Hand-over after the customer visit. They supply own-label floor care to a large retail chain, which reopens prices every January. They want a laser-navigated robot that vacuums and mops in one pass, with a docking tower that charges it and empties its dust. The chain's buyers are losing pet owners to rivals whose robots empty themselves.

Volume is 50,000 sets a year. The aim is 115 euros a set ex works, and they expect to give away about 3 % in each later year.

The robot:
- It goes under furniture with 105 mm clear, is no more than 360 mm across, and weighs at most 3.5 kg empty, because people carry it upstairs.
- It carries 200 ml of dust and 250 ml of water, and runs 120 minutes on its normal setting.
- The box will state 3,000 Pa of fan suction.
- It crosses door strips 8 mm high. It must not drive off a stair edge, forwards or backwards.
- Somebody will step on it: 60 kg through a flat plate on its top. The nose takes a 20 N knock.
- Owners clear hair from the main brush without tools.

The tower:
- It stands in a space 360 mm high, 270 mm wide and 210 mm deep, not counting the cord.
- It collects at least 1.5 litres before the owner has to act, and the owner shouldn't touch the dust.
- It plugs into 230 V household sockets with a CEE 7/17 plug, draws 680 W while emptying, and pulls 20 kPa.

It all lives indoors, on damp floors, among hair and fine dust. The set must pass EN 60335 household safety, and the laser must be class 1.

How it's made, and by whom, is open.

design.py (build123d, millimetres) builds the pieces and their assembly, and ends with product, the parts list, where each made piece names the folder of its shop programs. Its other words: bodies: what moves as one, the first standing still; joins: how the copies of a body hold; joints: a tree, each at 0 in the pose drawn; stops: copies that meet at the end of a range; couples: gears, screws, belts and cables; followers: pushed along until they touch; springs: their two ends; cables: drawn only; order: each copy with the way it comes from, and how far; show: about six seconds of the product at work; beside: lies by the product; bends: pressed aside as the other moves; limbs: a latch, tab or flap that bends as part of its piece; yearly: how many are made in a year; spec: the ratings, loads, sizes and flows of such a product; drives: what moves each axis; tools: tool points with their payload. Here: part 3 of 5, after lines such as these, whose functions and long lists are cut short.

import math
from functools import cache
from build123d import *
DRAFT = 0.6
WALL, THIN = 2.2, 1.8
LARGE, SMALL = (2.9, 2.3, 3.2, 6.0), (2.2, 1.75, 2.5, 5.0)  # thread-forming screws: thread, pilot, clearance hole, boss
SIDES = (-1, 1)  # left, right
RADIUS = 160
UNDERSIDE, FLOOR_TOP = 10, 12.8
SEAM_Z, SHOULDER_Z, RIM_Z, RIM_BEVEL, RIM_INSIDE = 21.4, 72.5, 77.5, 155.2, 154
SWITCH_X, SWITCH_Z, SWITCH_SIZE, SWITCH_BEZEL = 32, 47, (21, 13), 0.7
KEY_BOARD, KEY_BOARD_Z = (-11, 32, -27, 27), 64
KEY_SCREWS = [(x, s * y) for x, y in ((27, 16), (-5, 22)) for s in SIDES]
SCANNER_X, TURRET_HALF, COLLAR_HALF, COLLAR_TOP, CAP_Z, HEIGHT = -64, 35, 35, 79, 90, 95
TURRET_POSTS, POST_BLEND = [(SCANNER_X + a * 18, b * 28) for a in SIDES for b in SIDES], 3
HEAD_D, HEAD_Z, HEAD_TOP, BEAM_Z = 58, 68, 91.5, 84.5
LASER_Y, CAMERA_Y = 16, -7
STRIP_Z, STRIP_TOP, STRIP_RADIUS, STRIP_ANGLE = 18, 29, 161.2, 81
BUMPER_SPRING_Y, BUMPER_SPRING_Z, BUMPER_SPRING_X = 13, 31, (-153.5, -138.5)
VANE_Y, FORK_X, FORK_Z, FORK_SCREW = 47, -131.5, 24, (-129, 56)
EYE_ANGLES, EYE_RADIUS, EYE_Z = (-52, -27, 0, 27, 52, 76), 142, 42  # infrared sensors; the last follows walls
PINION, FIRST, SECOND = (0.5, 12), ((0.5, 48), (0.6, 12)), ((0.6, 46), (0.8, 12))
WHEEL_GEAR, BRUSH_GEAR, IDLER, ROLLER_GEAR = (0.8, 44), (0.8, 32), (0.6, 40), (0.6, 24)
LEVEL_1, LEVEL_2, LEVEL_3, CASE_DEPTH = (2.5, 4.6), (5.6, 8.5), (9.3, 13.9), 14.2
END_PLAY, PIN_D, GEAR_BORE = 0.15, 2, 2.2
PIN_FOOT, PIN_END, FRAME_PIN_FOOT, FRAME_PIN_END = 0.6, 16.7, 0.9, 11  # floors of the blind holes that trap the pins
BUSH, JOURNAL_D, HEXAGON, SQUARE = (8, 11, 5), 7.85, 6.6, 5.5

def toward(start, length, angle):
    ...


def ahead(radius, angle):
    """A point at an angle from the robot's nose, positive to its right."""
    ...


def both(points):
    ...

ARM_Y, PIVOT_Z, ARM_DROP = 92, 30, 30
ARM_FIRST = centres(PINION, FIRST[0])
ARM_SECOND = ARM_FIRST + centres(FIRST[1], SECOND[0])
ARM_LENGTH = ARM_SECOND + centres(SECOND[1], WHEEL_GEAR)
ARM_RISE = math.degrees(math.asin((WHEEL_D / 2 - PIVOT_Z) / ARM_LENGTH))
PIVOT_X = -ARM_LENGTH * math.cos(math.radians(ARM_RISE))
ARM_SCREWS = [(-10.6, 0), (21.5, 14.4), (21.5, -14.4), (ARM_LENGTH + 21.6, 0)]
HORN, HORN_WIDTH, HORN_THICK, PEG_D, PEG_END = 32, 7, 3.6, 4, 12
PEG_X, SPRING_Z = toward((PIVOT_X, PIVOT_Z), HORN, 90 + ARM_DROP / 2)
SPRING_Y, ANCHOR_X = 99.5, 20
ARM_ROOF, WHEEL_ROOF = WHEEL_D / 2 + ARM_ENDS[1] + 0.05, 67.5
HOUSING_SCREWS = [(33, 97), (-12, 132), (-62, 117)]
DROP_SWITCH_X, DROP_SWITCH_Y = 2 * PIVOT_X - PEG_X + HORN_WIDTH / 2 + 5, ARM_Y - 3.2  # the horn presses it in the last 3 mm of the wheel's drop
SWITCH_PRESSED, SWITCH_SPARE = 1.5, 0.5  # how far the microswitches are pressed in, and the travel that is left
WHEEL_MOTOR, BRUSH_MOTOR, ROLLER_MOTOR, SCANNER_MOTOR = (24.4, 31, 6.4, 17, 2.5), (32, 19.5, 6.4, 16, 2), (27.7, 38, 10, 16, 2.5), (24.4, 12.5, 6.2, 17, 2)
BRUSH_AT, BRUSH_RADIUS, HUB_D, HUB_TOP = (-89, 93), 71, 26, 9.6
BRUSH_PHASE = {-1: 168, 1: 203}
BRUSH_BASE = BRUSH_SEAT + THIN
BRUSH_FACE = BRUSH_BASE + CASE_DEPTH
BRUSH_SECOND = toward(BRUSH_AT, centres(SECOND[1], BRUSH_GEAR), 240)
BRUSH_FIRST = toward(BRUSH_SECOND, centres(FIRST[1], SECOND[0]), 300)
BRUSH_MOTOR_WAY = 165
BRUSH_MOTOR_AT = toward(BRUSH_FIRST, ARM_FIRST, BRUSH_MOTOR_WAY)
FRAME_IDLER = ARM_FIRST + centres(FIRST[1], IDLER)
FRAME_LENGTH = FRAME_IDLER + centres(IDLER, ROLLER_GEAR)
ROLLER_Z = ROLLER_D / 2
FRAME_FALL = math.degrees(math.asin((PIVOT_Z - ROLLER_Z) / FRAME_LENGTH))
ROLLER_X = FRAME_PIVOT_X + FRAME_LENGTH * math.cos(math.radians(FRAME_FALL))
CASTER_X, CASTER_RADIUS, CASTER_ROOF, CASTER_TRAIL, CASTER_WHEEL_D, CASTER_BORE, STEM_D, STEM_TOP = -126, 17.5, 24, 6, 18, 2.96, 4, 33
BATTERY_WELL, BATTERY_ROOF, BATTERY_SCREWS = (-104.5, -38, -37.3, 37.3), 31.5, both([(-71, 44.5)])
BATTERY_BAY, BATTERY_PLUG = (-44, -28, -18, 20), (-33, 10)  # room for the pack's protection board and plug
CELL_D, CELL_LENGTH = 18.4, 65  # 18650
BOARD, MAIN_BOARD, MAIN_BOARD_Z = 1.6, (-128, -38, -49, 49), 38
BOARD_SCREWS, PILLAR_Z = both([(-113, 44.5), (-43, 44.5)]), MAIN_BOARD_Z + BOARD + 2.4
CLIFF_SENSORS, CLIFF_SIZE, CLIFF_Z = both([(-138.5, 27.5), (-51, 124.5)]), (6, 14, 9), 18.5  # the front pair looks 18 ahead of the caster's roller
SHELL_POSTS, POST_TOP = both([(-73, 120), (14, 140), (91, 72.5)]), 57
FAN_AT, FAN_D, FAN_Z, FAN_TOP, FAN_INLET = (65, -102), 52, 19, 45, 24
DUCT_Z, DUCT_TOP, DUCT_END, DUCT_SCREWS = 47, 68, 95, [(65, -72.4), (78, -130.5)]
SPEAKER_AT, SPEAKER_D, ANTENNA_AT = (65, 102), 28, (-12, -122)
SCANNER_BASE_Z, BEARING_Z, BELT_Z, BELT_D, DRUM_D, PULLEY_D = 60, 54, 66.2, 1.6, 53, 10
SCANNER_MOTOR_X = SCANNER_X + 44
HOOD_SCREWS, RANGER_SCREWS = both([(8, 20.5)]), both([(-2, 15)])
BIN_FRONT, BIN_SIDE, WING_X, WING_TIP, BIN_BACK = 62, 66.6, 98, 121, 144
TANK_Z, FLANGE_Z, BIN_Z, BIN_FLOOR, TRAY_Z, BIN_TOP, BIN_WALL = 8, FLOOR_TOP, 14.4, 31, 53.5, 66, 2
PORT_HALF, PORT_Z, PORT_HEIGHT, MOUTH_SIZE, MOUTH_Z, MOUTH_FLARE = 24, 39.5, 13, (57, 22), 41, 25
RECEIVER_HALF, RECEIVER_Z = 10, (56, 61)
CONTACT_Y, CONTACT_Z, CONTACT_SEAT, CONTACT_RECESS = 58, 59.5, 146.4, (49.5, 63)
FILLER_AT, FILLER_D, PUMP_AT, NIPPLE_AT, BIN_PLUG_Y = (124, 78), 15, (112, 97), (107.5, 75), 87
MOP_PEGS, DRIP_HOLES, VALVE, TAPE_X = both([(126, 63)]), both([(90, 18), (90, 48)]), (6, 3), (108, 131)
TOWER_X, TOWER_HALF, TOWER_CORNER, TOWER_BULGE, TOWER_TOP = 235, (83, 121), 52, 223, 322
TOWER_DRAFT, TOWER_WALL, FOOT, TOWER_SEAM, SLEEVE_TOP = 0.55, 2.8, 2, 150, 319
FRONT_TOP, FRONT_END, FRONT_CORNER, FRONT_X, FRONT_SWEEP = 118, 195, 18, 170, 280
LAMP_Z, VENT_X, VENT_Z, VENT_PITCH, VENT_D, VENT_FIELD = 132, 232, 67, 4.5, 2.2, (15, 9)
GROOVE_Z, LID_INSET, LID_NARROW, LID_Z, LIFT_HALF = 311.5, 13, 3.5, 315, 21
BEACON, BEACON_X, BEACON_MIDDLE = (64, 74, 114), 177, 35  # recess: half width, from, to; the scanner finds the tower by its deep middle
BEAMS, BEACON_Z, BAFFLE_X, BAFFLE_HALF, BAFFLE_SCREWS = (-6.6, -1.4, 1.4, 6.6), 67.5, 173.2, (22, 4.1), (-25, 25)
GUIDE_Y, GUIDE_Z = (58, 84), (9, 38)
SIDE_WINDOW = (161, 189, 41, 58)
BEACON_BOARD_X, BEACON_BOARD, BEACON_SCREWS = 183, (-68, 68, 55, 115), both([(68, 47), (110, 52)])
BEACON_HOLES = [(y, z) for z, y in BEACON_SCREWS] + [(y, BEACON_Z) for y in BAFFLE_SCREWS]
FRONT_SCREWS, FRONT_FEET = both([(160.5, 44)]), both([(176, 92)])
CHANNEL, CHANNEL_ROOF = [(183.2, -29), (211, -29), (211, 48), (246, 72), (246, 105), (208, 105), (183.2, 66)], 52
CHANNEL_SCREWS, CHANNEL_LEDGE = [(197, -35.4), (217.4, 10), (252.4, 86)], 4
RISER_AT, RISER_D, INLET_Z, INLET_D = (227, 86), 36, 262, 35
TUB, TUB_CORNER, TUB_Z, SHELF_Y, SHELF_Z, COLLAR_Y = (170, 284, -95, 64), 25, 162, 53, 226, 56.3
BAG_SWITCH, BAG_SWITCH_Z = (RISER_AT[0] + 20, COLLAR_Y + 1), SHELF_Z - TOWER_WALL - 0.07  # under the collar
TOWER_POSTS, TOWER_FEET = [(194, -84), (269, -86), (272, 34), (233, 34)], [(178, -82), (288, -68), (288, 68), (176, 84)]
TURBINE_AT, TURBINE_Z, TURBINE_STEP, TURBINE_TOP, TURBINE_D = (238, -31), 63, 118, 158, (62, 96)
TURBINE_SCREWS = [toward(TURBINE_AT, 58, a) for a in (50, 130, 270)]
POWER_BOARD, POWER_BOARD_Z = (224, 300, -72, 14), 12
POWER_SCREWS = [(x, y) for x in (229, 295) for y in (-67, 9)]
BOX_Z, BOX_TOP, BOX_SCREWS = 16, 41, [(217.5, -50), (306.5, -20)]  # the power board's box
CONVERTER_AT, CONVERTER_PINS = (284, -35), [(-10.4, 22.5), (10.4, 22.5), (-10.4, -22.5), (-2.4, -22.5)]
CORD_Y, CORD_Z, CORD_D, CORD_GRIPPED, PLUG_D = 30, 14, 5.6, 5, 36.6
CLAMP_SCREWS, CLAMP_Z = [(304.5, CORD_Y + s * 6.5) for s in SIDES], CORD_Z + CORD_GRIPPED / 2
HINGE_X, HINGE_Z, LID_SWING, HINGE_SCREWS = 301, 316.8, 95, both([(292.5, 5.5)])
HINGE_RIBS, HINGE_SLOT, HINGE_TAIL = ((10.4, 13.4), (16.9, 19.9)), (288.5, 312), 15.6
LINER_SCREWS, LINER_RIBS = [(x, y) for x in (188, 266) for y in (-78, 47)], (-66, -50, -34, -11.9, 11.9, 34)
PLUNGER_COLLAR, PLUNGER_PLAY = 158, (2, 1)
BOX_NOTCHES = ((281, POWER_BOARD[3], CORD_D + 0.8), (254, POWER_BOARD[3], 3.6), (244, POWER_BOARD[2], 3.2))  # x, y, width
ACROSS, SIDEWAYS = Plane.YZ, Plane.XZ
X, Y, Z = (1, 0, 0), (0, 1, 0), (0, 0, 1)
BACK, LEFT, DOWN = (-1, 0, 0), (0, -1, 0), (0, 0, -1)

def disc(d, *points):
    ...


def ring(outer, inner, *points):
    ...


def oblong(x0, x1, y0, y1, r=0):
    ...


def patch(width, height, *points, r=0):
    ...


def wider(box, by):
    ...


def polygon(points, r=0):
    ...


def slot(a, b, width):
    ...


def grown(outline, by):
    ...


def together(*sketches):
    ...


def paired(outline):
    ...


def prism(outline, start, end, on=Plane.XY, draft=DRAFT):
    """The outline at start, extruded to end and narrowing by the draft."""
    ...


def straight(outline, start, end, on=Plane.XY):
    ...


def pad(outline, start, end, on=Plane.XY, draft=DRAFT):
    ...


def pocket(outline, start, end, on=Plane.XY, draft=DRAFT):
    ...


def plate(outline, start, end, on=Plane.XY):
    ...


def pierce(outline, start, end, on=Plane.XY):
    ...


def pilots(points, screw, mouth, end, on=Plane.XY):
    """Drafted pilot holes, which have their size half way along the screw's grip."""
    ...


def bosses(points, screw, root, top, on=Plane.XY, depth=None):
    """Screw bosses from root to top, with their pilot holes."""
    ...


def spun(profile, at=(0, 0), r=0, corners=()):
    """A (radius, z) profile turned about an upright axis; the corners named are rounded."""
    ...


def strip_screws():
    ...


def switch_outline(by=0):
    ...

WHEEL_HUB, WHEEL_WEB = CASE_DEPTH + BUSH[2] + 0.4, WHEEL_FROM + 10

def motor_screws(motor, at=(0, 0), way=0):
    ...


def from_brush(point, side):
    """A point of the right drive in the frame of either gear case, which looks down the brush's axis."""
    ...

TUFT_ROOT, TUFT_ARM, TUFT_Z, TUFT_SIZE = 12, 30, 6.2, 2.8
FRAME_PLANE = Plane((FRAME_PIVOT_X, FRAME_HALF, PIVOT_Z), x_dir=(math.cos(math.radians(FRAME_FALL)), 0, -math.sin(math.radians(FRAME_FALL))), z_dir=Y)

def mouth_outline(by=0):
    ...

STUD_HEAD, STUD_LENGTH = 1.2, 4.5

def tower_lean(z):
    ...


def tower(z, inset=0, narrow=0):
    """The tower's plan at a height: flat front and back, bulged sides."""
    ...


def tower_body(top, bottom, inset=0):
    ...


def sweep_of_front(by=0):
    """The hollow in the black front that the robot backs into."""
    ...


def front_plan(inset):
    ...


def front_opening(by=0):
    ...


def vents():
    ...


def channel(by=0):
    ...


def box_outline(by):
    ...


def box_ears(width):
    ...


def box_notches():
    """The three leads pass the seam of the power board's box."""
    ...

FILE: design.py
def make_tower_base():
    """Lower shell with its floor, the dirt channel and the posts for the bag chamber."""
    floor = FOOT + TOWER_WALL
    with BuildPart() as part:
        add(tower_body(TOWER_SEAM, FOOT))
        pad(tower(TOWER_SEAM, 1.35), TOWER_SEAM, TOWER_SEAM + 3)
        add(tower_body(TOWER_SEAM + 3, floor, TOWER_WALL), mode=Mode.SUBTRACT)
        add([straight(front_opening(0.15), -130, 130, SIDEWAYS) - straight(tower(FOOT, TOWER_WALL + 0.2) - sweep_of_front(3.6), 0, floor + 1)], mode=Mode.SUBTRACT)
        add([prism(channel(2.4), FOOT + 1, CHANNEL_ROOF + WALL), prism(channel(CHANNEL_LEDGE + 2.2) + disc(10.4, *CHANNEL_SCREWS), FOOT + 1, FOOT + 5.2), prism(disc(5.2, *CHANNEL_SCREWS), FOOT + 1, FOOT + 9),
             prism(disc(RISER_D + 4.4, RISER_AT), CHANNEL_ROOF, CHANNEL_ROOF + 12), prism(disc(19.5, *TOWER_POSTS), FOOT + 1, TOWER_SEAM, draft=TOWER_DRAFT),
             prism(disc(6.2, *POWER_SCREWS), FOOT + 1, POWER_BOARD_Z), prism(disc(5.2, *FRONT_FEET), FOOT + 1, POWER_BOARD_Z),
             prism(box_outline(3.8) - box_outline(1) + box_ears(SMALL[3] + 0.3) + patch(8, 3, (TOWER_POSTS[1][0], POWER_BOARD[2] - 4.5)), FOOT + 1, BOX_Z), prism(box_outline(2.2) - box_outline(1.15), BOX_Z, BOX_Z + 2),
             prism(disc(6.4, *CLAMP_SCREWS), FOOT + 1, CLAMP_Z), prism(slot(*CLAMP_SCREWS, 2), FOOT + 1, CLAMP_Z - CORD_GRIPPED),
             *(prism(slot((x, y), (x - 4.4, y), 5.6) & tower(FRONT_TOP, 1), FRONT_TOP + 0.15, FRONT_TOP + 10) for x, y in FRONT_SCREWS)])
        add([prism(channel(0.2), FOOT, CHANNEL_ROOF), prism(channel(CHANNEL_LEDGE + 0.3) + disc(6.4, *CHANNEL_SCREWS), FOOT, FOOT + 2), prism(channel(CHANNEL_LEDGE + 0.2), FOOT + 1, FOOT + 3),
             prism(disc(15.3, *TOWER_POSTS), FOOT, TOWER_SEAM - 2.5, draft=TOWER_DRAFT),
             straight(disc(LARGE[2], *TOWER_POSTS), TOWER_SEAM - 3, TOWER_SEAM), pilots(CHANNEL_SCREWS, SMALL, FOOT + 2, FOOT + 7.6),
             prism(disc(RISER_D + 0.3, RISER_AT), CHANNEL_ROOF + 12, CHANNEL_ROOF + WALL), straight(disc(RISER_D - 5, RISER_AT), CHANNEL_ROOF - 1, CHANNEL_ROOF + 3),
             pilots(POWER_SCREWS, LARGE, POWER_BOARD_Z, FOOT + 1.4), pilots(CLAMP_SCREWS, LARGE, CLAMP_Z, CLAMP_Z - 8), pilots(FRONT_FEET, SMALL, POWER_BOARD_Z, FOOT + 2),
             pilots(FRONT_SCREWS, SMALL, FRONT_TOP, FRONT_TOP + 8), pilots(BOX_SCREWS, SMALL, BOX_Z, FOOT + 3), *box_notches(),
             straight(patch(46, 20, (0, MOUTH_Z - 0.5), r=5), 178, 186, ACROSS), straight(disc(2.6, (0, LAMP_Z)), 150, 160, ACROSS), straight(disc(10, (CORD_Y, CORD_Z)), 310, 320, ACROSS),
             straight(vents(), 110, 125, SIDEWAYS), straight(vents(), -110, -125, SIDEWAYS)], mode=Mode.SUBTRACT)
    return part.part


def make_board_cover():
    """With the wall on the tower's floor it shuts the mains board off from the turbine's exhaust."""
    with BuildPart() as part:
        pad(box_outline(3.7), BOX_Z, BOX_TOP)
        plate(box_ears(SMALL[3] + 0.1), BOX_Z, BOX_Z + 2)
        pocket(box_outline(1.6), BOX_Z, BOX_TOP - THIN)
        pocket(box_outline(2.35), BOX_Z, BOX_Z + 2.2)
        add([*box_notches(), *(straight(patch(d, 10, (x, y)), BOX_Z, BOX_Z + 2) for x, y, d in BOX_NOTCHES)], mode=Mode.SUBTRACT)
        pierce(disc(SMALL[2], *BOX_SCREWS), BOX_Z, BOX_Z + 2)
    return part.part


def make_tower_sleeve():
    with BuildPart() as part:
        add(tower_body(SLEEVE_TOP, TOWER_SEAM))
        chamfer(part.edges().group_by(Axis.Z)[0], 0.3)
        add(tower_body(SLEEVE_TOP, TOWER_SEAM, TOWER_WALL), mode=Mode.SUBTRACT)
        pocket(tower(TOWER_SEAM, 1.2), TOWER_SEAM, TOWER_SEAM + 3.2)
    return part.part


def make_tower_front():
    """Infrared-passing front with beacon recess, guide blocks, contact sleeves and the dirt mouth."""
    half, low, high = BEACON
    robot = straight(disc(2 * RADIUS + 2), 0, 100)
    skin = prism(front_plan(1), FRONT_TOP, FOOT, draft=TOWER_DRAFT)
    cheeks = lambda by: spun([(0, low - 2), (FRONT_SWEEP + 1.1 + by, low - 2), (FRONT_SWEEP + 8.8 + by, high + 2), (0, high + 2)], (FRONT_X - FRONT_SWEEP, 0))  # they lean back beside the middle
    contacts = [(s * CONTACT_Y, CONTACT_Z) for s in SIDES]
    posts = prism(disc(5.3, *((y, z) for z, y in BEACON_SCREWS)), 165, BEACON_BOARD_X, ACROSS)
    with BuildPart() as part:
        pad(front_plan(0), FRONT_TOP, FOOT, draft=TOWER_DRAFT)
        pocket(front_plan(WALL), FRONT_TOP, FOOT, draft=TOWER_DRAFT)
        add(straight(front_opening(-0.1), -130, 130, SIDEWAYS), mode=Mode.INTERSECT)
        add(straight(polygon([(150, FRONT_TOP - 2.1), (173, FRONT_TOP - 2.4), (173, FRONT_TOP - 0.12), (150, FRONT_TOP - 0.36)]), -90, 90, SIDEWAYS) & straight(tower(FRONT_TOP, 0.3) & sweep_of_front(1), 0, FRONT_TOP))
        pierce(together(*(slot((x, y), (x - 12, y), SMALL[2]) for x, y in FRONT_SCREWS)), FRONT_TOP - 3, FRONT_TOP)
        add(straight(oblong(*SIDE_WINDOW), -130, 130, SIDEWAYS) - straight(oblong(100, 200, -93, 93), 0, 100) - prism(tower(FRONT_TOP, 0.3), FRONT_TOP, FOOT, draft=TOWER_DRAFT), mode=Mode.SUBTRACT)
        # behind the skin: beacon housing, board bosses and feet
        add([prism(patch(2 * half + 4, high - low + 4, (0, (low + high) / 2), r=7), 160, BEACON_X + 2, ACROSS) & skin,
             posts & skin,
             *(prism(patch(8, 2.4, (y, POWER_BOARD_Z + 1.15)), 158, x + 2.6, ACROSS) & skin for x, y in FRONT_FEET)])
        recess = prism(patch(2 * half, high - low, (0, (low + high) / 2), r=5), 160, BEACON_X, ACROSS)
        add([recess & cheeks(0), recess & prism(patch(2 * BEACON_MIDDLE, 60, (0, (low + high) / 2)), 160, BEACON_X + 1, ACROSS),
             prism(patch(half - BEACON_MIDDLE - 2, high - low, *((s * (half + BEACON_MIDDLE + 2) / 2, (low + high) / 2) for s in SIDES), r=4), BEACON_X + 2, 160, ACROSS) - cheeks(WALL) - posts], mode=Mode.SUBTRACT)
        # in front of it
        blocks = patch(GUIDE_Y[1] - GUIDE_Y[0], GUIDE_Z[1] - GUIDE_Z[0], *((s * sum(GUIDE_Y) / 2, sum(GUIDE_Z) / 2) for s in SIDES), r=3)
        front = straight(sweep_of_front(2.6), 0, 100)
        add([(prism(blocks, 168, 130, ACROSS) - robot) & front, prism(patch(13, 17, *contacts, r=6), 168, 153, ACROSS) & front,
             prism(patch(70, 3, (0, MOUTH_Z + 20)), FRONT_X + 2, 160, ACROSS) & straight(polygon([(RADIUS + 1, -6), (FRONT_X + 3, -42), (FRONT_X + 3, 42), (RADIUS + 1, 6)]), 0, 100) & front,
             prism(mouth_outline(2.6), FRONT_X, 179.8, ACROSS), prism(mouth_outline(2.6), FRONT_X, 164, ACROSS)])
        rooms = patch(GUIDE_Y[1] - GUIDE_Y[0] - 4.2, GUIDE_Z[1] - GUIDE_Z[0] - 4.2, *((s * sum(GUIDE_Y) / 2, sum(GUIDE_Z) / 2) for s in SIDES), r=1.2)
        add([prism(rooms, 170, 130, ACROSS) - straight(disc(2 * RADIUS + 6.4), 0, 100), prism(mouth_outline(0.6), 181, 160, ACROSS),
             prism(patch(8.2, 12, *contacts, r=4), 172, PLUNGER_COLLAR - PLUNGER_PLAY[0], ACROSS), straight(disc(5.3, *contacts), 150, 160, ACROSS),
             pilots([(y, z) for z, y in BEACON_SCREWS], SMALL, BEACON_BOARD_X, BEACON_BOARD_X - 7.5, ACROSS),
             straight(together(*(slot((x, y), (x + 6, y), SMALL[2]) for x, y in FRONT_FEET)), POWER_BOARD_Z - 1, POWER_BOARD_Z + 4)], mode=Mode.SUBTRACT)
    return part.part


def make_beam_baffle():
    """Opaque tunnels over the four emitters: the left and right codes overlap only within 6 degrees of the centre line."""
    (wide, high), bolts = BAFFLE_HALF, [(y, BEACON_Z) for y in BAFFLE_SCREWS]
    with BuildPart() as part:
        pad(patch(2 * wide, 2 * high, (0, BEACON_Z), r=1) + slot(*bolts, SMALL[3]), BEACON_BOARD_X, BAFFLE_X, ACROSS)
        pocket(together(*(oblong(s * a, s * b, BEACON_Z - high + 1.2, BEACON_Z + high - 1.2) for a, b in ((0.45, 4.4), (5.4, wide - 1.2)) for s in SIDES)), BAFFLE_X, BEACON_BOARD_X, ACROSS)
        add(pilots(bolts, SMALL, BEACON_BOARD_X, BAFFLE_X + 1.5, ACROSS), mode=Mode.SUBTRACT)
    return part.part


def make_mouth_seal():
    """A thin flared lip that the robot's back bends and suction presses on."""
    with BuildPart() as part:
        plate(mouth_outline(4.2), 163, 167.5, ACROSS)
        pad(mouth_outline(1.7), 163, 154, ACROSS, -MOUTH_FLARE)
        pierce(mouth_outline(2.3), 164, 168, ACROSS)
        pierce(mouth_outline(0.7), 163, 164, ACROSS)
        pocket(mouth_outline(0.7), 163, 153, ACROSS, -MOUTH_FLARE)
        pierce(disc(2 * RADIUS - 1.3), 0, 100)
    return part.part


def make_channel_seal():
    with BuildPart() as part:
        plate(patch(62, 27, (0, 0), r=7) - patch(46, 20, (0, -0.5), r=5), 0, 2)  # squeezed to 1.4
    return part.part


PLUNGER_TIP = CONTACT_SEAT + STUD_HEAD
PLUNGER_NOSE, PLUNGER_LENGTH = PLUNGER_COLLAR - PLUNGER_TIP, BEACON_BOARD_X - PLUNGER_PLAY[1] - PLUNGER_TIP
PLUNGER = [(0, 0), (2, 0), (2.5, 0.5), (2.5, PLUNGER_NOSE), (3.7, PLUNGER_NOSE), (3.7, PLUNGER_NOSE + 1.5), (2.2, PLUNGER_NOSE + 1.5), (2.2, PLUNGER_LENGTH), (0, PLUNGER_LENGTH)]


def make_plunger():
    """Sprung charging contact, with its tip at z = 0."""
    with BuildPart() as part:
        add(spun(PLUNGER))
    return part.part


def make_light_pipe():
    with BuildPart() as part:
        plate(disc(2.54), 0, TOWER_WALL)
        pad(disc(5.6), TOWER_WALL, 8.3)
        pierce(disc(3.05), 3.6, 8.3)
    return part.part


def make_channel_cover():
    with BuildPart() as part:
        plate(channel(CHANNEL_LEDGE) + disc(6, *CHANNEL_SCREWS), FOOT, FOOT + 2)
        pierce(disc(SMALL[2], *CHANNEL_SCREWS), FOOT, FOOT + 2)
    return part.part


def make_channel_gasket():
    with BuildPart() as part:
        plate(channel(CHANNEL_LEDGE) - channel(0.4), 0, 1.5)  # squeezed to 1
    return part.part


def make_cord_clamp():
    """Squeezes the mains cord onto its saddle."""
    with BuildPart() as part:
        plate(slot(*CLAMP_SCREWS, 7), CLAMP_Z, CLAMP_Z + 3)
        pierce(disc(LARGE[2], *CLAMP_SCREWS), CLAMP_Z, CLAMP_Z + 3)
    return part.part


ELBOW_Z = INLET_Z - 32
RISER_LENGTH = ELBOW_Z + 10 - CHANNEL_ROOF - WALL


def make_riser():
    with BuildPart() as part:
        plate(ring(RISER_D, RISER_D - 4), 0, RISER_LENGTH)
    return part.part


def make_elbow():
    """Takes the riser from below and spouts through the chamber's wall into the bag."""
    x, y = RISER_AT
    with BuildPart() as part:
        pad(disc(RISER_D + 4.6, RISER_AT), ELBOW_Z, INLET_Z + 20)
        pad(disc(INLET_D + 0.45, (x, INLET_Z)), -y, -TUB[3] + 2.4, SIDEWAYS)
        pocket(disc(RISER_D + 0.3, RISER_AT), ELBOW_Z, ELBOW_Z + 10)
        pocket(disc(RISER_D - 1.6, RISER_AT), ELBOW_Z + 10, INLET_Z + 18)
        pocket(disc(INLET_D - 4, (x, INLET_Z)), -TUB[3] + 2.4, -y + 2, SIDEWAYS)
    return part.part


def tub_outline(by=0):
    return oblong(*wider(TUB, by), TUB_CORNER + by)


def make_riser_cuff():
    """Stretched over the elbow; its lip seals on the riser."""
    r = RISER_D / 2
    with BuildPart() as part:
        add(spun([(r + 1, -3), (r + 3.8, -3), (r + 3.8, 6), (r + 2, 6), (r + 2, 0), (r - 0.4, 0), (r - 0.4, -1.2)]))
    return part.part


def tub_body(inset, floor):
    shelf = straight(oblong(100, 400, SHELF_Y - inset, 200), 100, SHELF_Z - TOWER_WALL + inset)
    lean = Pos(0, SHELF_Y - inset, SHELF_Z) * Rot(-DRAFT, 0, 0) * Pos(0, inset - SHELF_Y, -SHELF_Z)
    return prism(tub_outline(-inset), GROOVE_Z, floor, draft=TOWER_DRAFT) - lean * shelf


def make_bag_chamber():
    """Tub for the bag."""
    x, floor = RISER_AT[0], TUB_Z + TOWER_WALL
    with BuildPart() as part:
        pad(tower(TOWER_TOP), SLEEVE_TOP, TOWER_TOP)
        chamfer(part.edges().group_by(Axis.Z)[-1], 1.6)
        add([tower_body(SLEEVE_TOP, GROOVE_Z - TOWER_WALL, TOWER_WALL + 0.15), tub_body(0, TUB_Z)])
        add([prism(tower(TOWER_TOP, 4.6), TOWER_TOP, GROOVE_Z, draft=3), tub_body(TOWER_WALL, floor)], mode=Mode.SUBTRACT)
        add([prism(patch(9, 10, (x - 32, COLLAR_Y + 0.6), (x + 32, COLLAR_Y + 0.6)), SHELF_Z - 1, INLET_Z + 24),  # rails for the bag's collar
             prism(ring(84, 80.2, TURBINE_AT), floor - 1, floor + 6.6), prism(ring(66, 62, TURBINE_AT), TUB_Z + 1, TUB_Z - 1), prism(disc(SMALL[3], TURBINE_AT), floor - 1, floor + 4),
             prism(disc(6.4, *TOWER_POSTS, *TURBINE_SCREWS), TUB_Z + 1, TOWER_SEAM),
             prism(patch(2.2, 4.6, (x, TUB[2] + 4.5)) + patch(4.6, 2.2, (TUB[0] + 4.5, -17), (TUB[1] - 4.5, -17)), floor - 1, floor + 40)])
        spokes = together(*(Pos(*TURBINE_AT) * Rot(0, 0, a) * patch(70, 2.4, (0, 0)) for a in (0, 60, 120)))
        add([prism(patch(67.6, 3.6, (x, COLLAR_Y + 1)), INLET_Z + 25, SHELF_Z), straight(disc(INLET_D, (x, INLET_Z)), -TUB[3] - 1, -TUB[3] + 4, SIDEWAYS),
             straight(ring(58, 10, TURBINE_AT) - spokes, TUB_Z - 1, floor + 1), pilots(TOWER_POSTS + TURBINE_SCREWS, LARGE, TOWER_SEAM, TUB_Z), pilots([TURBINE_AT], SMALL, floor + 4, floor - 1.4),
             straight(disc(SMALL[2], *HINGE_SCREWS) + paired(oblong(*HINGE_SLOT, HINGE_RIBS[0][0] - 0.5, HINGE_RIBS[1][1] + 0.5)), GROOVE_Z - 3, GROOVE_Z + 1), straight(disc(3, BAG_SWITCH), SHELF_Z - 3, SHELF_Z + 1)], mode=Mode.SUBTRACT)
    return part.part


def make_turbine_filter():
    with BuildPart() as part:
        plate(ring(80, SMALL[3]), 0, 4)
    return part.part


def make_filter_grille():
    spokes = together(*(Rot(0, 0, a) * patch(78, 2.2, (0, 0)) for a in range(0, 180, 45)))
    with BuildPart() as part:
        plate(ring(79.8, 75) + ring(56, 52) + ring(32, 28) + disc(12) + spokes, 0, 2)
        pierce(disc(SMALL[2]), 0, 2)
    return part.part


def make_turbine_housing():
    """Hangs under the chamber; the air leaves through the round holes in its step."""
    body, head = TURBINE_D
    step, foot, top = TURBINE_STEP - 8, TURBINE_Z - 4, TOWER_SEAM
    ears = together(*(slot(at, toward(TURBINE_AT, 50, a), 8) for at, a in zip(TURBINE_SCREWS, (50, 130, 270))))
    with BuildPart() as part:
        add(spun([(0, foot - 2), (body / 2 + 4.4, foot - 2), (body / 2 + 5, step - 2), (head / 2 + 4.5, step - 2), (head / 2 + 5, top), (head / 2 + 3, top), (head / 2 + 2.5, step), (body / 2 + 3, step),
                  (body / 2 + 2.4, foot), (0, foot)], TURBINE_AT))
        plate(ears - disc(head + 7, TURBINE_AT), top - 2.6, top)
        pierce(disc(LARGE[2], *TURBINE_SCREWS), top - 3, top)
        pierce(disc(11, *(toward(TURBINE_AT, 43.3, a) for a in range(0, 360, 20))) + disc(22, TURBINE_AT), foot - 3, step + 1)
    return part.part


def make_turbine_cup():
    r = TURBINE_D[0] / 2
    with BuildPart() as part:
        add(spun([(12, -4), (r + 2.5, -4), (r + 2.6, 8), (r, 8), (r, 0), (12, 0)]))
    return part.part


def make_turbine_ring():
    r = TURBINE_D[1] / 2
    with BuildPart() as part:
        add(spun([(33.2, 0), (r, 0), (r, -14), (r + 3.1, -14), (r + 3.1, 4.6), (33.2, 4.6)]))
    return part.part


def make_bag():
    x0, x1, y0, _ = wider(TUB, -7.3)
    neck = (RISER_AT[0], INLET_Z)
    with BuildPart() as part:
        plate(oblong(x0, x1, y0, SHELF_Y - 4, 14), TUB_Z + 11.4, GROOVE_Z - 5)
        fillet(part.edges().filter_by(Plane.XY), 8)
        plate(disc(50, neck), -SHELF_Y + 5, -COLLAR_Y, SIDEWAYS)
        room = straight(oblong(x0 + 0.6, x1 - 0.6, y0 + 0.6, SHELF_Y - 4.6, 13.4), TUB_Z + 12, GROOVE_Z - 5.6).solid()
        add([room.fillet(7.4, room.edges().filter_by(Plane.XY)), straight(disc(40, neck), -SHELF_Y + 6, -COLLAR_Y, SIDEWAYS)], mode=Mode.SUBTRACT)
    return part.part


def make_bag_collar():
    """Slides down the rails; lying flat, with the inlet at the origin."""
    low, high = SHELF_Z - INLET_Z, 30
    with BuildPart() as part:
        plate(oblong(-33, 33, low, high, 5) + (disc(44, (0, high - 8)) & oblong(-30, 30, high - 1, 60)), 0, 2)
        pierce(disc(INLET_D - 2) + slot((-5, high + 4), (5, high + 4), 10), 0, 2)
    return part.part


def make_collar_seal():
    with BuildPart() as part:
        plate(ring(46, INLET_D - 2), 0, 4)  # squeezed to 2.4, or to 3 with the play of the rails
    return part.part


def make_lid():
    front = TOWER_X - TOWER_HALF[0] + LID_INSET
    with BuildPart() as part:
        pad(tower(TOWER_TOP, LID_INSET, LID_NARROW), LID_Z, TOWER_TOP)
        chamfer(part.edges().group_by(Axis.Z)[-1], 0.8)
        pocket(tower(TOWER_TOP, LID_INSET + 2, LID_NARROW) - oblong(150, front + 7, -LIFT_HALF - 2, LIFT_HALF + 2), LID_Z, TOWER_TOP - 2)
        pocket(oblong(150, front + 5, -LIFT_HALF, LIFT_HALF, 1.5), TOWER_TOP, TOWER_TOP - 3.4)  # finger notch
        pocket(oblong(150, front + 5, 1.5 - LIFT_HALF, LIFT_HALF - 1.5), LID_Z, TOWER_TOP - 5.2)
        plate(oblong(front - 5, front + 1, 1.5 - LIFT_HALF, LIFT_HALF - 1.5, 1.5), TOWER_TOP - 5.2, TOWER_TOP - 3.4)
        # bosses for the liner, and room for its hinge
        bosses(LINER_SCREWS, SMALL, TOWER_TOP - 2, GROOVE_Z - 0.7, depth=9)
        pocket(oblong(HINGE_X - 3.5, 320, -HINGE_RIBS[1][1] - 0.5, HINGE_RIBS[1][1] + 0.5), LID_Z, TOWER_TOP - 2)
    return part.part


def hinge_tail():
    """It swings up against the end of a slot in the chamber's flange, and stops the lid."""
    pin = (HINGE_X, HINGE_Z)
    stop = math.degrees(math.atan2(GROOVE_Z - TOWER_WALL - HINGE_Z, HINGE_SLOT[0] - HINGE_X)) + LID_SWING  # the way to that edge, as the shut lid sees it
    tip = toward(pin, HINGE_TAIL, stop)
    return [toward(pin, 6, stop - 38), toward(pin, HINGE_TAIL - 2, stop), tip, toward(tip, 2, stop + 90), toward(toward(pin, 4, stop), 3.4, stop + 90)]


def hinge_rib():
    """A rib of the liner, with a closed eye for the pin, and a tail."""
    top = TOWER_TOP - 2.1
    return polygon([(HINGE_X - 65, top - 0.6), (HINGE_X - 65, GROOVE_Z - 1), (TUB[1] - 6, GROOVE_Z - 1), (TUB[1] - 6, GROOVE_Z + 2), (TUB[1] + 2, GROOVE_Z + 2), (TUB[1] + 2, GROOVE_Z + 0.4), (HINGE_X - 4, GROOVE_Z + 0.4),
                    *hinge_tail(), (HINGE_X + 3, top), (HINGE_X - 30, top)])


def make_lid_liner():
    """Carries the gasket and the hinge."""
    under = GROOVE_Z + 1.5
    with BuildPart() as part:
        plate(tub_outline(2.5), under, under + THIN)
        plate(paired(oblong(TUB[1], HINGE_X - 3, HINGE_RIBS[0][0] + 0.2, HINGE_RIBS[1][1] - 0.2)), under, under + THIN)
        pad(tub_outline(-5), under, GROOVE_Z - 2.5)
        pocket(tub_outline(-5 - THIN), under + THIN, GROOVE_Z - 0.7)
        pad(patch(TUB[1] - TUB[0] - 11, 1.4, *(((TUB[0] + TUB[1]) / 2, y) for y in LINER_RIBS)), GROOVE_Z - 1, TOWER_TOP - 2.8)  # ribs bear the suction
        for near, far in HINGE_RIBS:
            flanks = paired(oblong(200, 330, near, far))
            add([straight(hinge_rib(), -30, 30, SIDEWAYS) & prism(flanks, under, z) for z in (TOWER_TOP, 295)])
        pierce(disc(SMALL[2], *LINER_SCREWS), 300, under + THIN)
        pierce(disc(2.96, (HINGE_X, HINGE_Z)), -21, 21, SIDEWAYS)
    return part.part


def make_lid_gasket():
    with BuildPart() as part:
        plate(tub_outline(2.5) - tub_outline(-2.5), 0, 2)  # squeezed to 1.5
    return part.part


def make_hinge_block():
    with BuildPart() as part:
        plate(disc(5.4, (HINGE_X, HINGE_Z)), -10, 10, SIDEWAYS)
        pad(oblong(HINGE_X - 2.8, HINGE_X + 2.8, -10.15, 10.15), GROOVE_Z, HINGE_Z)
        pierce(polygon([(HINGE_X + 1.9, GROOVE_Z), (HINGE_X + 4, GROOVE_Z), (HINGE_X + 4, HINGE_Z), (HINGE_X + 2.7, HINGE_Z), (HINGE_X + 1.9, HINGE_Z - 2.2)]), -11, 11, SIDEWAYS)  # clear of the open lid's edge
        plate(oblong(HINGE_SCREWS[0][0] - 2.6, HINGE_X, -8.2, 8.2, 2), GROOVE_Z, GROOVE_Z + 2)
        bosses(HINGE_SCREWS, SMALL, GROOVE_Z, GROOVE_Z + 7.6)
        pierce(disc(3.2, (HINGE_X, HINGE_Z)), -11, 11, SIDEWAYS)
    return part.part


# ---------------------------------------------------------------- circuit boards, bare
def circuit_board(outline, holes, screw):
    with BuildPart() as part:
        plate(oblong(*outline, 3), 0, BOARD)
        pierce(disc(3.2 if screw is LARGE else 2.7, *holes), 0, BOARD)
    return part.part


def make_main_board():
    return circuit_board(MAIN_BOARD, BOARD_SCREWS, LARGE)


def make_key_board():
    return circuit_board(KEY_BOARD, KEY_SCREWS, SMALL)


def make_beacon_board():
    return circuit_board(BEACON_BOARD, BEACON_HOLES, SMALL)


def make_power_board():
    with BuildPart() as part:
        add(circuit_board(POWER_BOARD, POWER_SCREWS, LARGE))
        pierce(Pos(*CONVERTER_AT) * disc(1.5, *CONVERTER_PINS), 0, BOARD)
    return part.part


# ---------------------------------------------------------------- springs and bought parts, to their catalogue sizes
def make_spring(spring):
    wire, outside, _, _, fitted = spring
    with BuildPart() as part:
        plate(ring(outside, outside - 2 * wire), 0, fitted)
    return part.part


@cache
def make_screw(d, length):
    """Pan head with a cross recess; a thread-forming screw has a point."""
    head, high, point = {2.9: (5.5, 2.4, 2.3), 2.2: (4.2, 1.8, 1.75), 2.5: (5, 2.1, 0.3), 2: (4, 1.6, 0.25)}[d]
    with BuildPart() as part:
        add(spun([(0, -length), (max(d / 2 - point, d / 10), -length), (d / 2, point - length), (d / 2, 0), (head / 2, 0), (head / 2, high * 0.55), (head * 0.32, high), (0, high)]))
        pierce(patch(d, d / 4, (0, 0)) + patch(d / 4, d, (0, 0)), high * 0.45, high)
    return part.part


@cache
def make_pin(d, length):
    with BuildPart() as part:
        plate(disc(d), 0, length)
        chamfer(part.edges().filter_by(GeomType.CIRCLE), 0.2)
    return part.part


@cache
def make_tube(outside, inside, length):
    with BuildPart() as part:
        plate(ring(outside, inside), 0, length)
    return part.part

def make_motor(motor, encoder=False):
    """Can with its face at z = 0 and its two tags at the tail."""
    can, length, pilot, _, screw = motor
    with BuildPart() as part:
        plate(disc(can), -length, 0)
        chamfer(part.edges().filter_by(GeomType.CIRCLE), 0.6)
        plate(disc(pilot), 0, 1.5)
        plate(disc(can - 4) if encoder else disc(6), -length - (4 if encoder else 1), -length)
        plate(patch(0.6, 2, (can / 2 - 3.5, 0), (3.5 - can / 2, 0)), -length - (6 if encoder else 2.5), -length)
        pierce(disc(can - 7), 2 - length, -4)
        pierce(disc(PIN_D + 0.1), 1 - length, 2)
        pierce(disc(screw, *motor_screws(motor)), -3.5, 0)
    return part.part


def make_armature(motor, shaft=LEVEL_1[1]):
    can, length = motor[:2]
    with BuildPart() as part:
        plate(disc(PIN_D), 1.1 - length, shaft)
        plate(disc(can - 7.6), 2.2 - length, -4.2)
    return part.part


def impeller(d, z0, z1, blades):
    with BuildPart() as part:
        plate(disc(d), z0, z0 + 1.2)
        plate(together(*(Rot(0, 0, k * 360 / blades) * Pos(d * 0.34, 0) * Rot(0, 0, 35) * patch(d * 0.3, 1, (0, 0)) for k in range(blades))), z0 + 1.2, z1)
    return part.part


def make_blower():
    high = FAN_TOP - FAN_Z
    with BuildPart() as part:
        plate(disc(FAN_D) + oblong(-21, -1, -31, 0), 0, high)
        pierce(disc(FAN_D - 4) + oblong(-19, -3, -32, 0), 11, high - 2)
        pierce(disc(FAN_INLET), high - 2, high)
        pierce(disc(3.1), 2, 11)
    return part.part


def make_blower_wheel():
    with BuildPart() as part:
        add(impeller(FAN_D - 7, 11.5, FAN_TOP - FAN_Z - 2.6, 9))
        plate(disc(3), 2.1, 12)
    return part.part


def turbine_plug_outline():
    return polygon([(-5.5, -3), (5.5, -3), (5.5, 1.5), (4, 3), (-5.5, 3)])


def make_turbine_plug():
    with BuildPart() as part:
        plate(grown(turbine_plug_outline(), 0.02), -8, 0)
        plate(oblong(-6.5, 6.5, -4, 12), -16, -8)
    return part.part


def make_turbine():
    body, head = TURBINE_D
    step, top = TURBINE_STEP - TURBINE_Z, TURBINE_TOP - TURBINE_Z
    with BuildPart() as part:
        plate(disc(body), 0, step)
        plate(disc(head), step, top)
        plate(patch(13, 8, (0, 0)) - turbine_plug_outline(), -5, 0)  # the shroud of its socket
        fillet(part.edges().group_by(Axis.Z)[-1], 3)
        pierce(disc(head - 3), step + 14, top - 1.5)
        pierce(disc(36), top - 2, top)
        pierce(disc(9, *(toward((0, 0), 40, a) for a in range(0, 360, 30))), step, step + 15)
        pierce(disc(38), 8, step)
        pierce(disc(8.1), 2, step + 15)
    return part.part


def make_turbine_rotor():
    step, top = TURBINE_STEP - TURBINE_Z, TURBINE_TOP - TURBINE_Z
    with BuildPart() as part:
        add(impeller(TURBINE_D[1] - 10, top - 16, top - 4, 9))
        plate(disc(8), 2.1, top - 15)
        plate(disc(37), 8.5, step - 0.5)
    return part.part


def make_battery():
    """Four cells and their protection board in one sleeve; it plugs in as it is pushed up."""
    x = (BATTERY_WELL[0] + BATTERY_WELL[1] - CELL_LENGTH) / 2
    z = UNDERSIDE + 2.8 + CELL_D / 2
    with BuildPart() as part:
        plate(disc(CELL_D, *(((k - 1.5) * (CELL_D + 0.3), z) for k in range(4))) + patch(3 * CELL_D, CELL_D - 5, (0, z)), x, x + CELL_LENGTH, ACROSS)
        plate(oblong(x + CELL_LENGTH - 1, BATTERY_BAY[1] - 1, BATTERY_BAY[2] + 1, BATTERY_BAY[3] - 1, 1), z - CELL_D / 2, z)
        plate(patch(3.8, 12, BATTERY_PLUG), z, z + 6)
    return part.part


def make_battery_socket():
    with BuildPart() as part:
        plate(patch(7, 15.6, (0, 0)), -8, 0)
        plate(patch(4.4, 13, (0, 0)), 0, WALL)
        pierce(patch(3.84, 12.04, (0, 0)), -8, -3)
    return part.part


def make_cliff_sensor():
    with BuildPart() as part:
        plate(patch(*CLIFF_SIZE[:2], (0, 0), r=0.5), 0, CLIFF_SIZE[2])
        pierce(disc(3.4, (0, -3), (0, 3)), 0, 2)
    return part.part


def make_eye():
    """Infrared emitter and receiver, looking along -x from its screw."""
    with BuildPart() as part:
        plate(oblong(-7, 3, -4, 4), 0, 2)
        plate(oblong(-8.5, -3.5, -8, 8), 0, 12)
        pierce(disc(SMALL[2]), 0, 2)
        pierce(disc(5, (-4, 7), (4, 7)), -9, -6.5, ACROSS)
    return part.part


def make_fork(side):
    x, y = FORK_X - FORK_SCREW[0], side * (VANE_Y - FORK_SCREW[1])
    with BuildPart() as part:
        plate(patch(5, 11, (x, y)), 0, 11)
        plate(slot((0, 0), (x, y), 5), 0, 2)
        pierce(patch(6, 3.4, (x, y)), 3, 11)
        pierce(disc(SMALL[2]), 0, 2)
    return part.part


def switch_plunger(tip):
    """A microswitch's plunger along z, pressed in: the top of its case is at z = 0."""
    collar = -1 - SWITCH_PRESSED
    return spun([(0, collar - 0.6), (1.3, collar - 0.6), (1.3, collar), (0.9, collar), (0.9, tip), (0, tip)])


def plunger_room():
    floor = -1.6 - SWITCH_PRESSED - SWITCH_SPARE
    return spun([(0, floor), (1.35, floor), (1.35, -1), (0.95, -1), (0.95, 0), (0, 0)])


DROP_PLUNGER = Plane((3, 0, 3.8), z_dir=X).location


def make_drop_switch():
    with BuildPart() as part:
        plate(oblong(-3, 3, -6.4, 6.4), 0, 5.8)
        pierce(disc(2, (-1, -3.25), (-1, 3.25)), 0, 5.8)
        add(DROP_PLUNGER * plunger_room(), mode=Mode.SUBTRACT)
    return part.part


def make_drop_lever():
    """Released, as it stands while the wheel is on the floor."""
    with BuildPart() as part:
        add(Pos(SWITCH_PRESSED) * DROP_PLUNGER * switch_plunger(1.5))
        plate(oblong(4 + SWITCH_PRESSED, 5 + SWITCH_PRESSED, -6, 6), 2.6, 5.6)
    return part.part


def make_main_switch():
    """Its bezel lies on the wall, and two sprung wings catch behind it."""
    half = SWITCH_SIZE[1] / 2 - SWITCH_BEZEL - 0.1
    wall = lambda by: prism(disc(2 * (RADIUS + by)), SEAM_Z, RIM_Z)
    with BuildPart() as part:
        plate(switch_outline(-SWITCH_BEZEL - 0.1), 142, 165, SIDEWAYS)
        add(straight(switch_outline(), 142, 165, SIDEWAYS) - wall(0))
        add(wall(0.8), mode=Mode.INTERSECT)
        for way in SIDES:
            on_top = lambda points: polygon([(-y, SWITCH_Z + way * (half + z)) for y, z in points])
            pierce(on_top([(144, -1.7), (156, -1.7), (156, 0.1), (144, 0.1)]), SWITCH_X - 3.6, SWITCH_X + 3.6, ACROSS)
            add(straight(on_top([(143, -0.8), (155.4, -0.8), (155.4, 0.7), (153, 0.7), (149, 0), (143, 0)]), SWITCH_X - 3, SWITCH_X + 3, ACROSS) & wall(-2.35))
    return part.part


def make_antenna():
    with BuildPart() as part:
        plate(patch(40, 8, (0, 0), r=1), 0, 0.4)
    return part.part


def make_speaker():
    with BuildPart() as part:
        add(spun([(0, 2), (SPEAKER_D / 2 - 2, 0), (SPEAKER_D / 2, 0), (SPEAKER_D / 2, 3.5), (8, 4.5), (8, 7), (0, 7)]))
    return part.part


def make_ranger():
    """Laser and line camera on one bracket."""
    with BuildPart() as part:
        plate(oblong(-12, 1.5, -18, 19.5, 1), HEAD_Z, BEAM_Z + 4)
        plate(disc(6.4, (LASER_Y, BEAM_Z)) + disc(8, (CAMERA_Y, BEAM_Z)), -19.5, -11, ACROSS)
        pierce(disc(SMALL[1], *RANGER_SCREWS), HEAD_Z, HEAD_Z + 6)
    return part.part


def make_pump():
    with BuildPart() as part:
        plate(disc(13.9), 0, 19)
        plate(disc(3), 19, 21)
    return part.part


def make_valve():
    """A ring with a slit dome, which opens toward -z."""
    r, high = VALVE[0] / 2, VALVE[1]
    with BuildPart() as part:
        add(spun([(0, -2.6), (r - 1.3, -1.6), (r - 1, -high), (r, -high), (r, 0), (r - 1.5, 0), (r - 1.5, -1.1), (0, -2.1)]))
    return part.part


def make_receiver():
    """Two receivers look backward, one on each side of a blade; the lead leaves through the spigot."""
    low, high = RECEIVER_Z
    with BuildPart() as part:
        plate(oblong(BIN_BACK + 1.75, 170, -RECEIVER_HALF, RECEIVER_HALF) & disc(2 * RADIUS - 1), low, high)
        plate(disc(3.5, (0, (low + high) / 2)), BIN_BACK, BIN_BACK + 2, ACROSS)
        pierce(paired(oblong(0.5, 8, low + 0.8, high - 0.8)), 153, RADIUS, ACROSS)
    return part.part


def make_plug_half(x0, x1):
    """One half of the six-pole spring connector; its flange lies behind the notched wall."""
    with BuildPart() as part:
        plate(oblong(0, x0, -7, 7), 0, 9)
        plate(oblong(x0, x1, -8.5, 8.5), 0, 9)
    return part.part


def make_lamp():
    with BuildPart() as part:
        plate(disc(3), 0, 4.6)
        fillet(part.edges().group_by(Axis.Z)[-1], 1.4)
        plate(disc(3.8), -1, 0)
    return part.part


def make_converter():
    with BuildPart() as part:
        plate(patch(27.2, 52.4, (0, 0), r=1), 0, 24)
        plate(disc(1, *CONVERTER_PINS), -3, 0)
    return part.part


def make_bag_switch():
    with BuildPart() as part:
        plate(patch(12.8, 5.8, (0, 0)), -6.5, 0)
        add(plunger_room(), mode=Mode.SUBTRACT)
    return part.part


def make_bag_plunger():
    with BuildPart() as part:
        add(switch_plunger(SHELF_Z - BAG_SWITCH_Z))
    return part.part


def make_foot():
    with BuildPart() as part:
        add(spun([(0, -FOOT), (5, -FOOT), (6, 0), (0, 0)]))
    return part.part


def make_cord_grip():
    with BuildPart() as part:
        add(spun([(2.8, -6), (4.6, -6), (5.8, -3.1), (5, -3.1), (5, 0), (6.5, 0), (6.5, 2), (4.2, 3), (4, 8), (2.8, 8)]))
    return part.part


def make_mains_plug():
    """CEE 7/17, with the cord's entry at z = 0."""
    with BuildPart() as part:
        add(spun([(0, 0), (4.5, 0), (6, 9), (PLUG_D / 2, 18), (PLUG_D / 2, 36), (0, 36)]))
        plate(disc(4.8, (-9.5, 0), (9.5, 0)), 36, 55)
    return part.part


# ---------------------------------------------------------------- places
def facing(point, way=Z):
    """A place whose z points along way."""
    return Plane(point, z_dir=way).location


def upright(points, z, way=Z):
    return [facing((x, y, z), way) for x, y in points]


def within(frame, points, z):
    return [frame * Pos(x, y, z) for x, y in points]


def meshed(frame, output, angle, stages):
    """Places along a gear train, from its output back to the motor, each turned into mesh.
    output: (centre, teeth); stages: (centre, teeth that drive, teeth that are driven)."""
    (at, count), places = output, [frame * Pos(*output[0]) * Rot(0, 0, angle)]
    for centre, driving, driven in stages:
        line = math.degrees(math.atan2(centre[1] - at[1], centre[0] - at[0]))
        angle = line + 180 + 180 / driving + (line - angle) * count / driving
        at, count = centre, driven
        places.append(frame * Pos(*centre) * Rot(0, 0, angle))
    return places


def reduction(second, first, motor):
    return [(second, SECOND[1][1], SECOND[0][1]), (first, FIRST[1][1], FIRST[0][1]), (motor, PINION[1], 0)]


ARMS = [Plane((PIVOT_X, s * ARM_Y, PIVOT_Z), x_dir=(math.cos(math.radians(ARM_RISE)), 0, math.sin(math.radians(ARM_RISE))), z_dir=(0, s, 0)).location for s in SIDES]
BRUSH_CASES = [Plane((BRUSH_AT[0], s * BRUSH_AT[1], BRUSH_FACE), x_dir=X, z_dir=DOWN).location for s in SIDES]
FRAME = FRAME_PLANE.location
WHEEL_TRAINS = [meshed(arm, ((ARM_LENGTH, 0), WHEEL_GEAR[1]), 0, reduction((ARM_SECOND, 0), (ARM_FIRST, 0), (0, 0))) for arm in ARMS]
BRUSH_TRAINS = [meshed(case, ((0, 0), BRUSH_GEAR[1]), -BRUSH_PHASE[s], reduction(*(from_brush(p, s) for p in (BRUSH_SECOND, BRUSH_FIRST, BRUSH_MOTOR_AT)))) for s, case in zip(SIDES, BRUSH_CASES)]
ROLLER_TRAIN = meshed(FRAME, ((FRAME_LENGTH, 0), ROLLER_GEAR[1]), -FRAME_FALL, [((FRAME_IDLER, 0), IDLER[1], IDLER[1]), ((ARM_FIRST, 0), FIRST[1][1], FIRST[0][1]), ((0, 0), PINION[1], 0)])
TRAINS = WHEEL_TRAINS + BRUSH_TRAINS + [ROLLER_TRAIN]
BRUSH_MOTORS = [case * Pos(*from_brush(BRUSH_MOTOR_AT, s)) * Rot(0, 0, -s * BRUSH_MOTOR_WAY) for s, case in zip(SIDES, BRUSH_CASES)]
HUBS = [Pos(BRUSH_AT[0], s * BRUSH_AT[1]) * Rot(0, 0, BRUSH_PHASE[s]) for s in SIDES]
ROLLER, SCANNER, CASTER = Pos(ROLLER_X, 0, ROLLER_Z), Pos(SCANNER_X, 0, 0), Pos(CASTER_X, 0, 0)
DROP_SWITCHES = [Pos(DROP_SWITCH_X, s * DROP_SWITCH_Y, ARM_ROOF + 2) * Rot(0, 0, 180) for s in SIDES]
SCANNER_DRIVE = Pos(SCANNER_MOTOR_X, 0, SCANNER_BASE_Z)
across = lambda x, y, z: Plane((x, y, z), x_dir=Y, z_dir=X).location
sideways = lambda x, y, z: Plane((x, y, z), x_dir=X, z_dir=LEFT).location
HERE = [Pos()]

AT = {
    "Tower base": HERE, "Tower sleeve": HERE, "Tower front": HERE, "Mouth seal": HERE, "Channel cover": HERE, "Elbow": HERE, "Bag chamber": HERE, "Turbine housing": HERE,
    "Bag": HERE, "Lid": HERE, "Lid liner": HERE, "Hinge block": HERE,
    "Channel seal": [across(CHANNEL[0][0] - 4, 0, MOUTH_Z)],
    "Channel gasket": [Pos(0, 0, FOOT + 2)], "Cord clamp": HERE, "Clamp screw": upright(CLAMP_SCREWS, CLAMP_Z + 3), "Riser cuff": [Pos(*RISER_AT, ELBOW_Z)],
    "Channel screw": upright(CHANNEL_SCREWS, FOOT, DOWN),
    "Foot": upright(TOWER_FEET, FOOT),
    "Front screw": upright(FRONT_SCREWS, FRONT_TOP - 2.25, DOWN) + upright(FRONT_FEET, POWER_BOARD_Z + 2.2),
    "Plunger": [across(PLUNGER_TIP, s * CONTACT_Y, CONTACT_Z) for s in SIDES],
    "Contact spring": [across(PLUNGER_COLLAR + 1.5, s * CONTACT_Y, CONTACT_Z) for s in SIDES],
    "Beacon board": [Plane((BEACON_BOARD_X + BOARD, 0, 0), x_dir=LEFT, z_dir=BACK).location],
    "Beacon screw": [across(BEACON_BOARD_X + BOARD, y, z) for y, z in BEACON_HOLES], "Beam baffle": HERE,
    "Light pipe": [across(TOWER_X - TOWER_HALF[0] + tower_lean(LAMP_Z) + 0.03, 0, LAMP_Z)],
    "Lamp": [facing((TOWER_X - TOWER_HALF[0] + tower_lean(LAMP_Z) + 8.33, 0, LAMP_Z), BACK)],
    "Power board": [Pos(0, 0, POWER_BOARD_Z)], "Board cover": HERE, "Board cover screw": upright(BOX_SCREWS, BOX_Z + 2), "Turbine plug": [Pos(*TURBINE_AT, TURBINE_Z)],
    "Converter": [Pos(*CONVERTER_AT, POWER_BOARD_Z + BOARD)], "Power board screw": upright(POWER_SCREWS, POWER_BOARD_Z + BOARD),
    "Cord grip": [across(TOWER_X + TOWER_HALF[0] - tower_lean(CORD_Z) + 0.06, CORD_Y, CORD_Z)],
    "Mains plug": [Plane((TOWER_X + 117, CORD_Y + 32, PLUG_D / 2), x_dir=X, z_dir=Y).location],
    "Riser": [Pos(*RISER_AT, CHANNEL_ROOF + WALL)],
    "Post screw": upright(TOWER_POSTS, TOWER_SEAM - 2.5, DOWN),
    "Turbine": [Pos(*TURBINE_AT, TURBINE_Z)], "Turbine rotor": [Pos(*TURBINE_AT, TURBINE_Z)], "Turbine cup": [Pos(*TURBINE_AT, TURBINE_Z)], "Turbine ring": [Pos(*TURBINE_AT, TURBINE_TOP)],
    "Turbine screw": upright(TURBINE_SCREWS, TOWER_SEAM - 2.6, DOWN),
    "Turbine filter": [Pos(*TURBINE_AT, TUB_Z + TOWER_WALL)], "Filter grille": [Pos(*TURBINE_AT, TUB_Z + TOWER_WALL + 4)], "Grille screw": upright([TURBINE_AT], TUB_Z + TOWER_WALL + 6),
    "Bag switch": [Pos(*BAG_SWITCH, BAG_SWITCH_Z)], "Bag plunger": [Pos(*BAG_SWITCH, BAG_SWITCH_Z)],
    "Bag collar": [sideways(RISER_AT[0], COLLAR_Y + 2, INLET_Z)], "Collar seal": [sideways(RISER_AT[0], COLLAR_Y + 5.4, INLET_Z)],
    "Lid gasket": [Pos(0, 0, GROOVE_Z - 0.5)], "Hinge pin": [sideways(HINGE_X, 20, HINGE_Z)],
    "Liner screw": upright(LINER_SCREWS, GROOVE_Z - 2.5, DOWN), "Hinge screw": upright(HINGE_SCREWS, GROOVE_Z - TOWER_WALL, DOWN),

    "Chassis": HERE, "Top shell": HERE, "Top plate": HERE, "Turret": HERE, "Keys": HERE, "Main switch": HERE, "Battery": HERE, "Battery cover": HERE, "Fan duct": HERE,
    "Shell screw": upright(SHELL_POSTS, POST_TOP - WALL, DOWN), "Turret screw": upright(TURRET_POSTS, COLLAR_TOP - 2, DOWN), "Battery screw": upright(BATTERY_SCREWS, UNDERSIDE, DOWN),
    "Main board": [Pos(0, 0, MAIN_BOARD_Z)], "Main board screw": upright(BOARD_SCREWS, MAIN_BOARD_Z + BOARD),
    "Key board": [Pos(0, 0, KEY_BOARD_Z)], "Key board screw": upright(KEY_SCREWS, KEY_BOARD_Z, DOWN),
    "Cliff sensor": [Pos(x, y, CLIFF_Z) for x, y in CLIFF_SENSORS],
    "Infrared sensor": [Pos(*ahead(EYE_RADIUS, a), EYE_Z) * Rot(0, 0, -a) for a in EYE_ANGLES],
    "Left bumper switch": [Pos(FORK_SCREW[0], -FORK_SCREW[1], FORK_Z)], "Right bumper switch": [Pos(*FORK_SCREW, FORK_Z)],
    "Sensor screw": upright([ahead(EYE_RADIUS, a) for a in EYE_ANGLES], EYE_Z + 2), "Switch screw": upright(both([FORK_SCREW]), FORK_Z + 2),
    "Speaker": [Pos(*SPEAKER_AT, FLOOR_TOP)], "Antenna": [Pos(*ANTENNA_AT, WHEEL_ROOF + 2)],
    "Blower": [Pos(*FAN_AT, FAN_Z)], "Blower wheel": [Pos(*FAN_AT, FAN_Z)], "Fan ring": [Pos(*FAN_AT, z) for z in (FAN_Z - 2.5, FAN_TOP - 0.5)],
    "Duct seal": [across(DUCT_END - 0.5, FAN_AT[1] + 1, (DUCT_Z + DUCT_TOP) / 2)], "Exhaust foam": [sideways(FAN_AT[0] - 11, FAN_AT[1] - 31, FAN_Z + 15)],
    "Duct screw": upright(DUCT_SCREWS, DUCT_Z + 2),
    "Spring connector": [Pos(WING_X + 0.05, BIN_PLUG_Y + 4, BIN_TOP - 9.6)], "Battery socket": [Pos(*BATTERY_PLUG, BATTERY_ROOF)],

    "Bumper": HERE, "Bumper window": HERE, "Bumper strip": HERE, "Strip screw": upright(strip_screws(), STRIP_Z + 1.4, DOWN),
    "Bumper spring": [across(BUMPER_SPRING_X[0], s * BUMPER_SPRING_Y, BUMPER_SPRING_Z) for s in SIDES],

    "Left arm": ARMS[:1], "Right arm": ARMS[1:], "Arm cover": ARMS, "Wheel motor": ARMS, "Left wheel housing": HERE, "Right wheel housing": HERE,
    "Pinion": [t[3] for t in TRAINS], "First gear": [t[2] for t in TRAINS], "Second gear": [t[1] for t in TRAINS[:4]],
    "Wheel armature": [t[3] for t in WHEEL_TRAINS], "Wheel gear": [t[0] for t in WHEEL_TRAINS], "Wheel": [t[0] for t in WHEEL_TRAINS], "Tyre": [t[0] for t in WHEEL_TRAINS],
    "Wheel screw": [t[0] * Pos(0, 0, WHEEL_WEB + 2) for t in WHEEL_TRAINS],
    "Gear pin": [p for arm in ARMS for p in within(arm, [(ARM_FIRST, 0), (ARM_SECOND, 0)], PIN_FOOT)]
    + [p for s, case in zip(SIDES, BRUSH_CASES) for p in within(case, [from_brush(BRUSH_FIRST, s), from_brush(BRUSH_SECOND, s)], PIN_FOOT)],
    "Brush pin": [case * Pos(0, 0, PIN_FOOT) for case in BRUSH_CASES], "Frame pin": within(FRAME, [(ARM_FIRST, 0), (FRAME_IDLER, 0)], FRAME_PIN_FOOT),
    "Bush": [arm * Pos(ARM_LENGTH, 0, z) for arm in ARMS for z in (LEVEL_3[0] - 2 * END_PLAY - BUSH[2], CASE_DEPTH)]
    + upright(both([BRUSH_AT]), BRUSH_BASE - BUSH[2]) + [FRAME * Pos(FRAME_LENGTH, 0, LEVEL_2[0] - END_PLAY - BUSH[2])],
    "Motor screw": [p for arm in ARMS for p in within(arm, motor_screws(WHEEL_MOTOR), THIN)] + within(FRAME, motor_screws(ROLLER_MOTOR), THIN),
    "Small motor screw": [p for motor in BRUSH_MOTORS for p in within(motor, motor_screws(BRUSH_MOTOR), THIN)] + within(SCANNER_DRIVE, motor_screws(SCANNER_MOTOR), THIN),
    "Arm screw": [p for arm in ARMS for p in within(arm, ARM_SCREWS, CASE_DEPTH + THIN)],
    "Housing screw": upright([(x, s * y) for s in SIDES for x, y in HOUSING_SCREWS], PIVOT_Z + 2.4),
    "Wheel spring": [across(PEG_X + PEG_D / 2, s * SPRING_Y, SPRING_Z) for s in SIDES],
    "Drop switch": DROP_SWITCHES, "Drop lever": DROP_SWITCHES,

    "Left brush case": BRUSH_CASES[:1], "Right brush case": BRUSH_CASES[1:], "Brush motor": BRUSH_MOTORS, "Brush armature": [t[3] for t in BRUSH_TRAINS],
    "Brush gear": [t[0] for t in BRUSH_TRAINS], "Brush hub": HUBS, "Tuft": [hub * Rot(0, 0, a) for hub in HUBS for a in (0, 120, 240)],
    "Hub screw": upright(both([BRUSH_AT]), TUFT_Z - TUFT_SIZE / 2, DOWN),
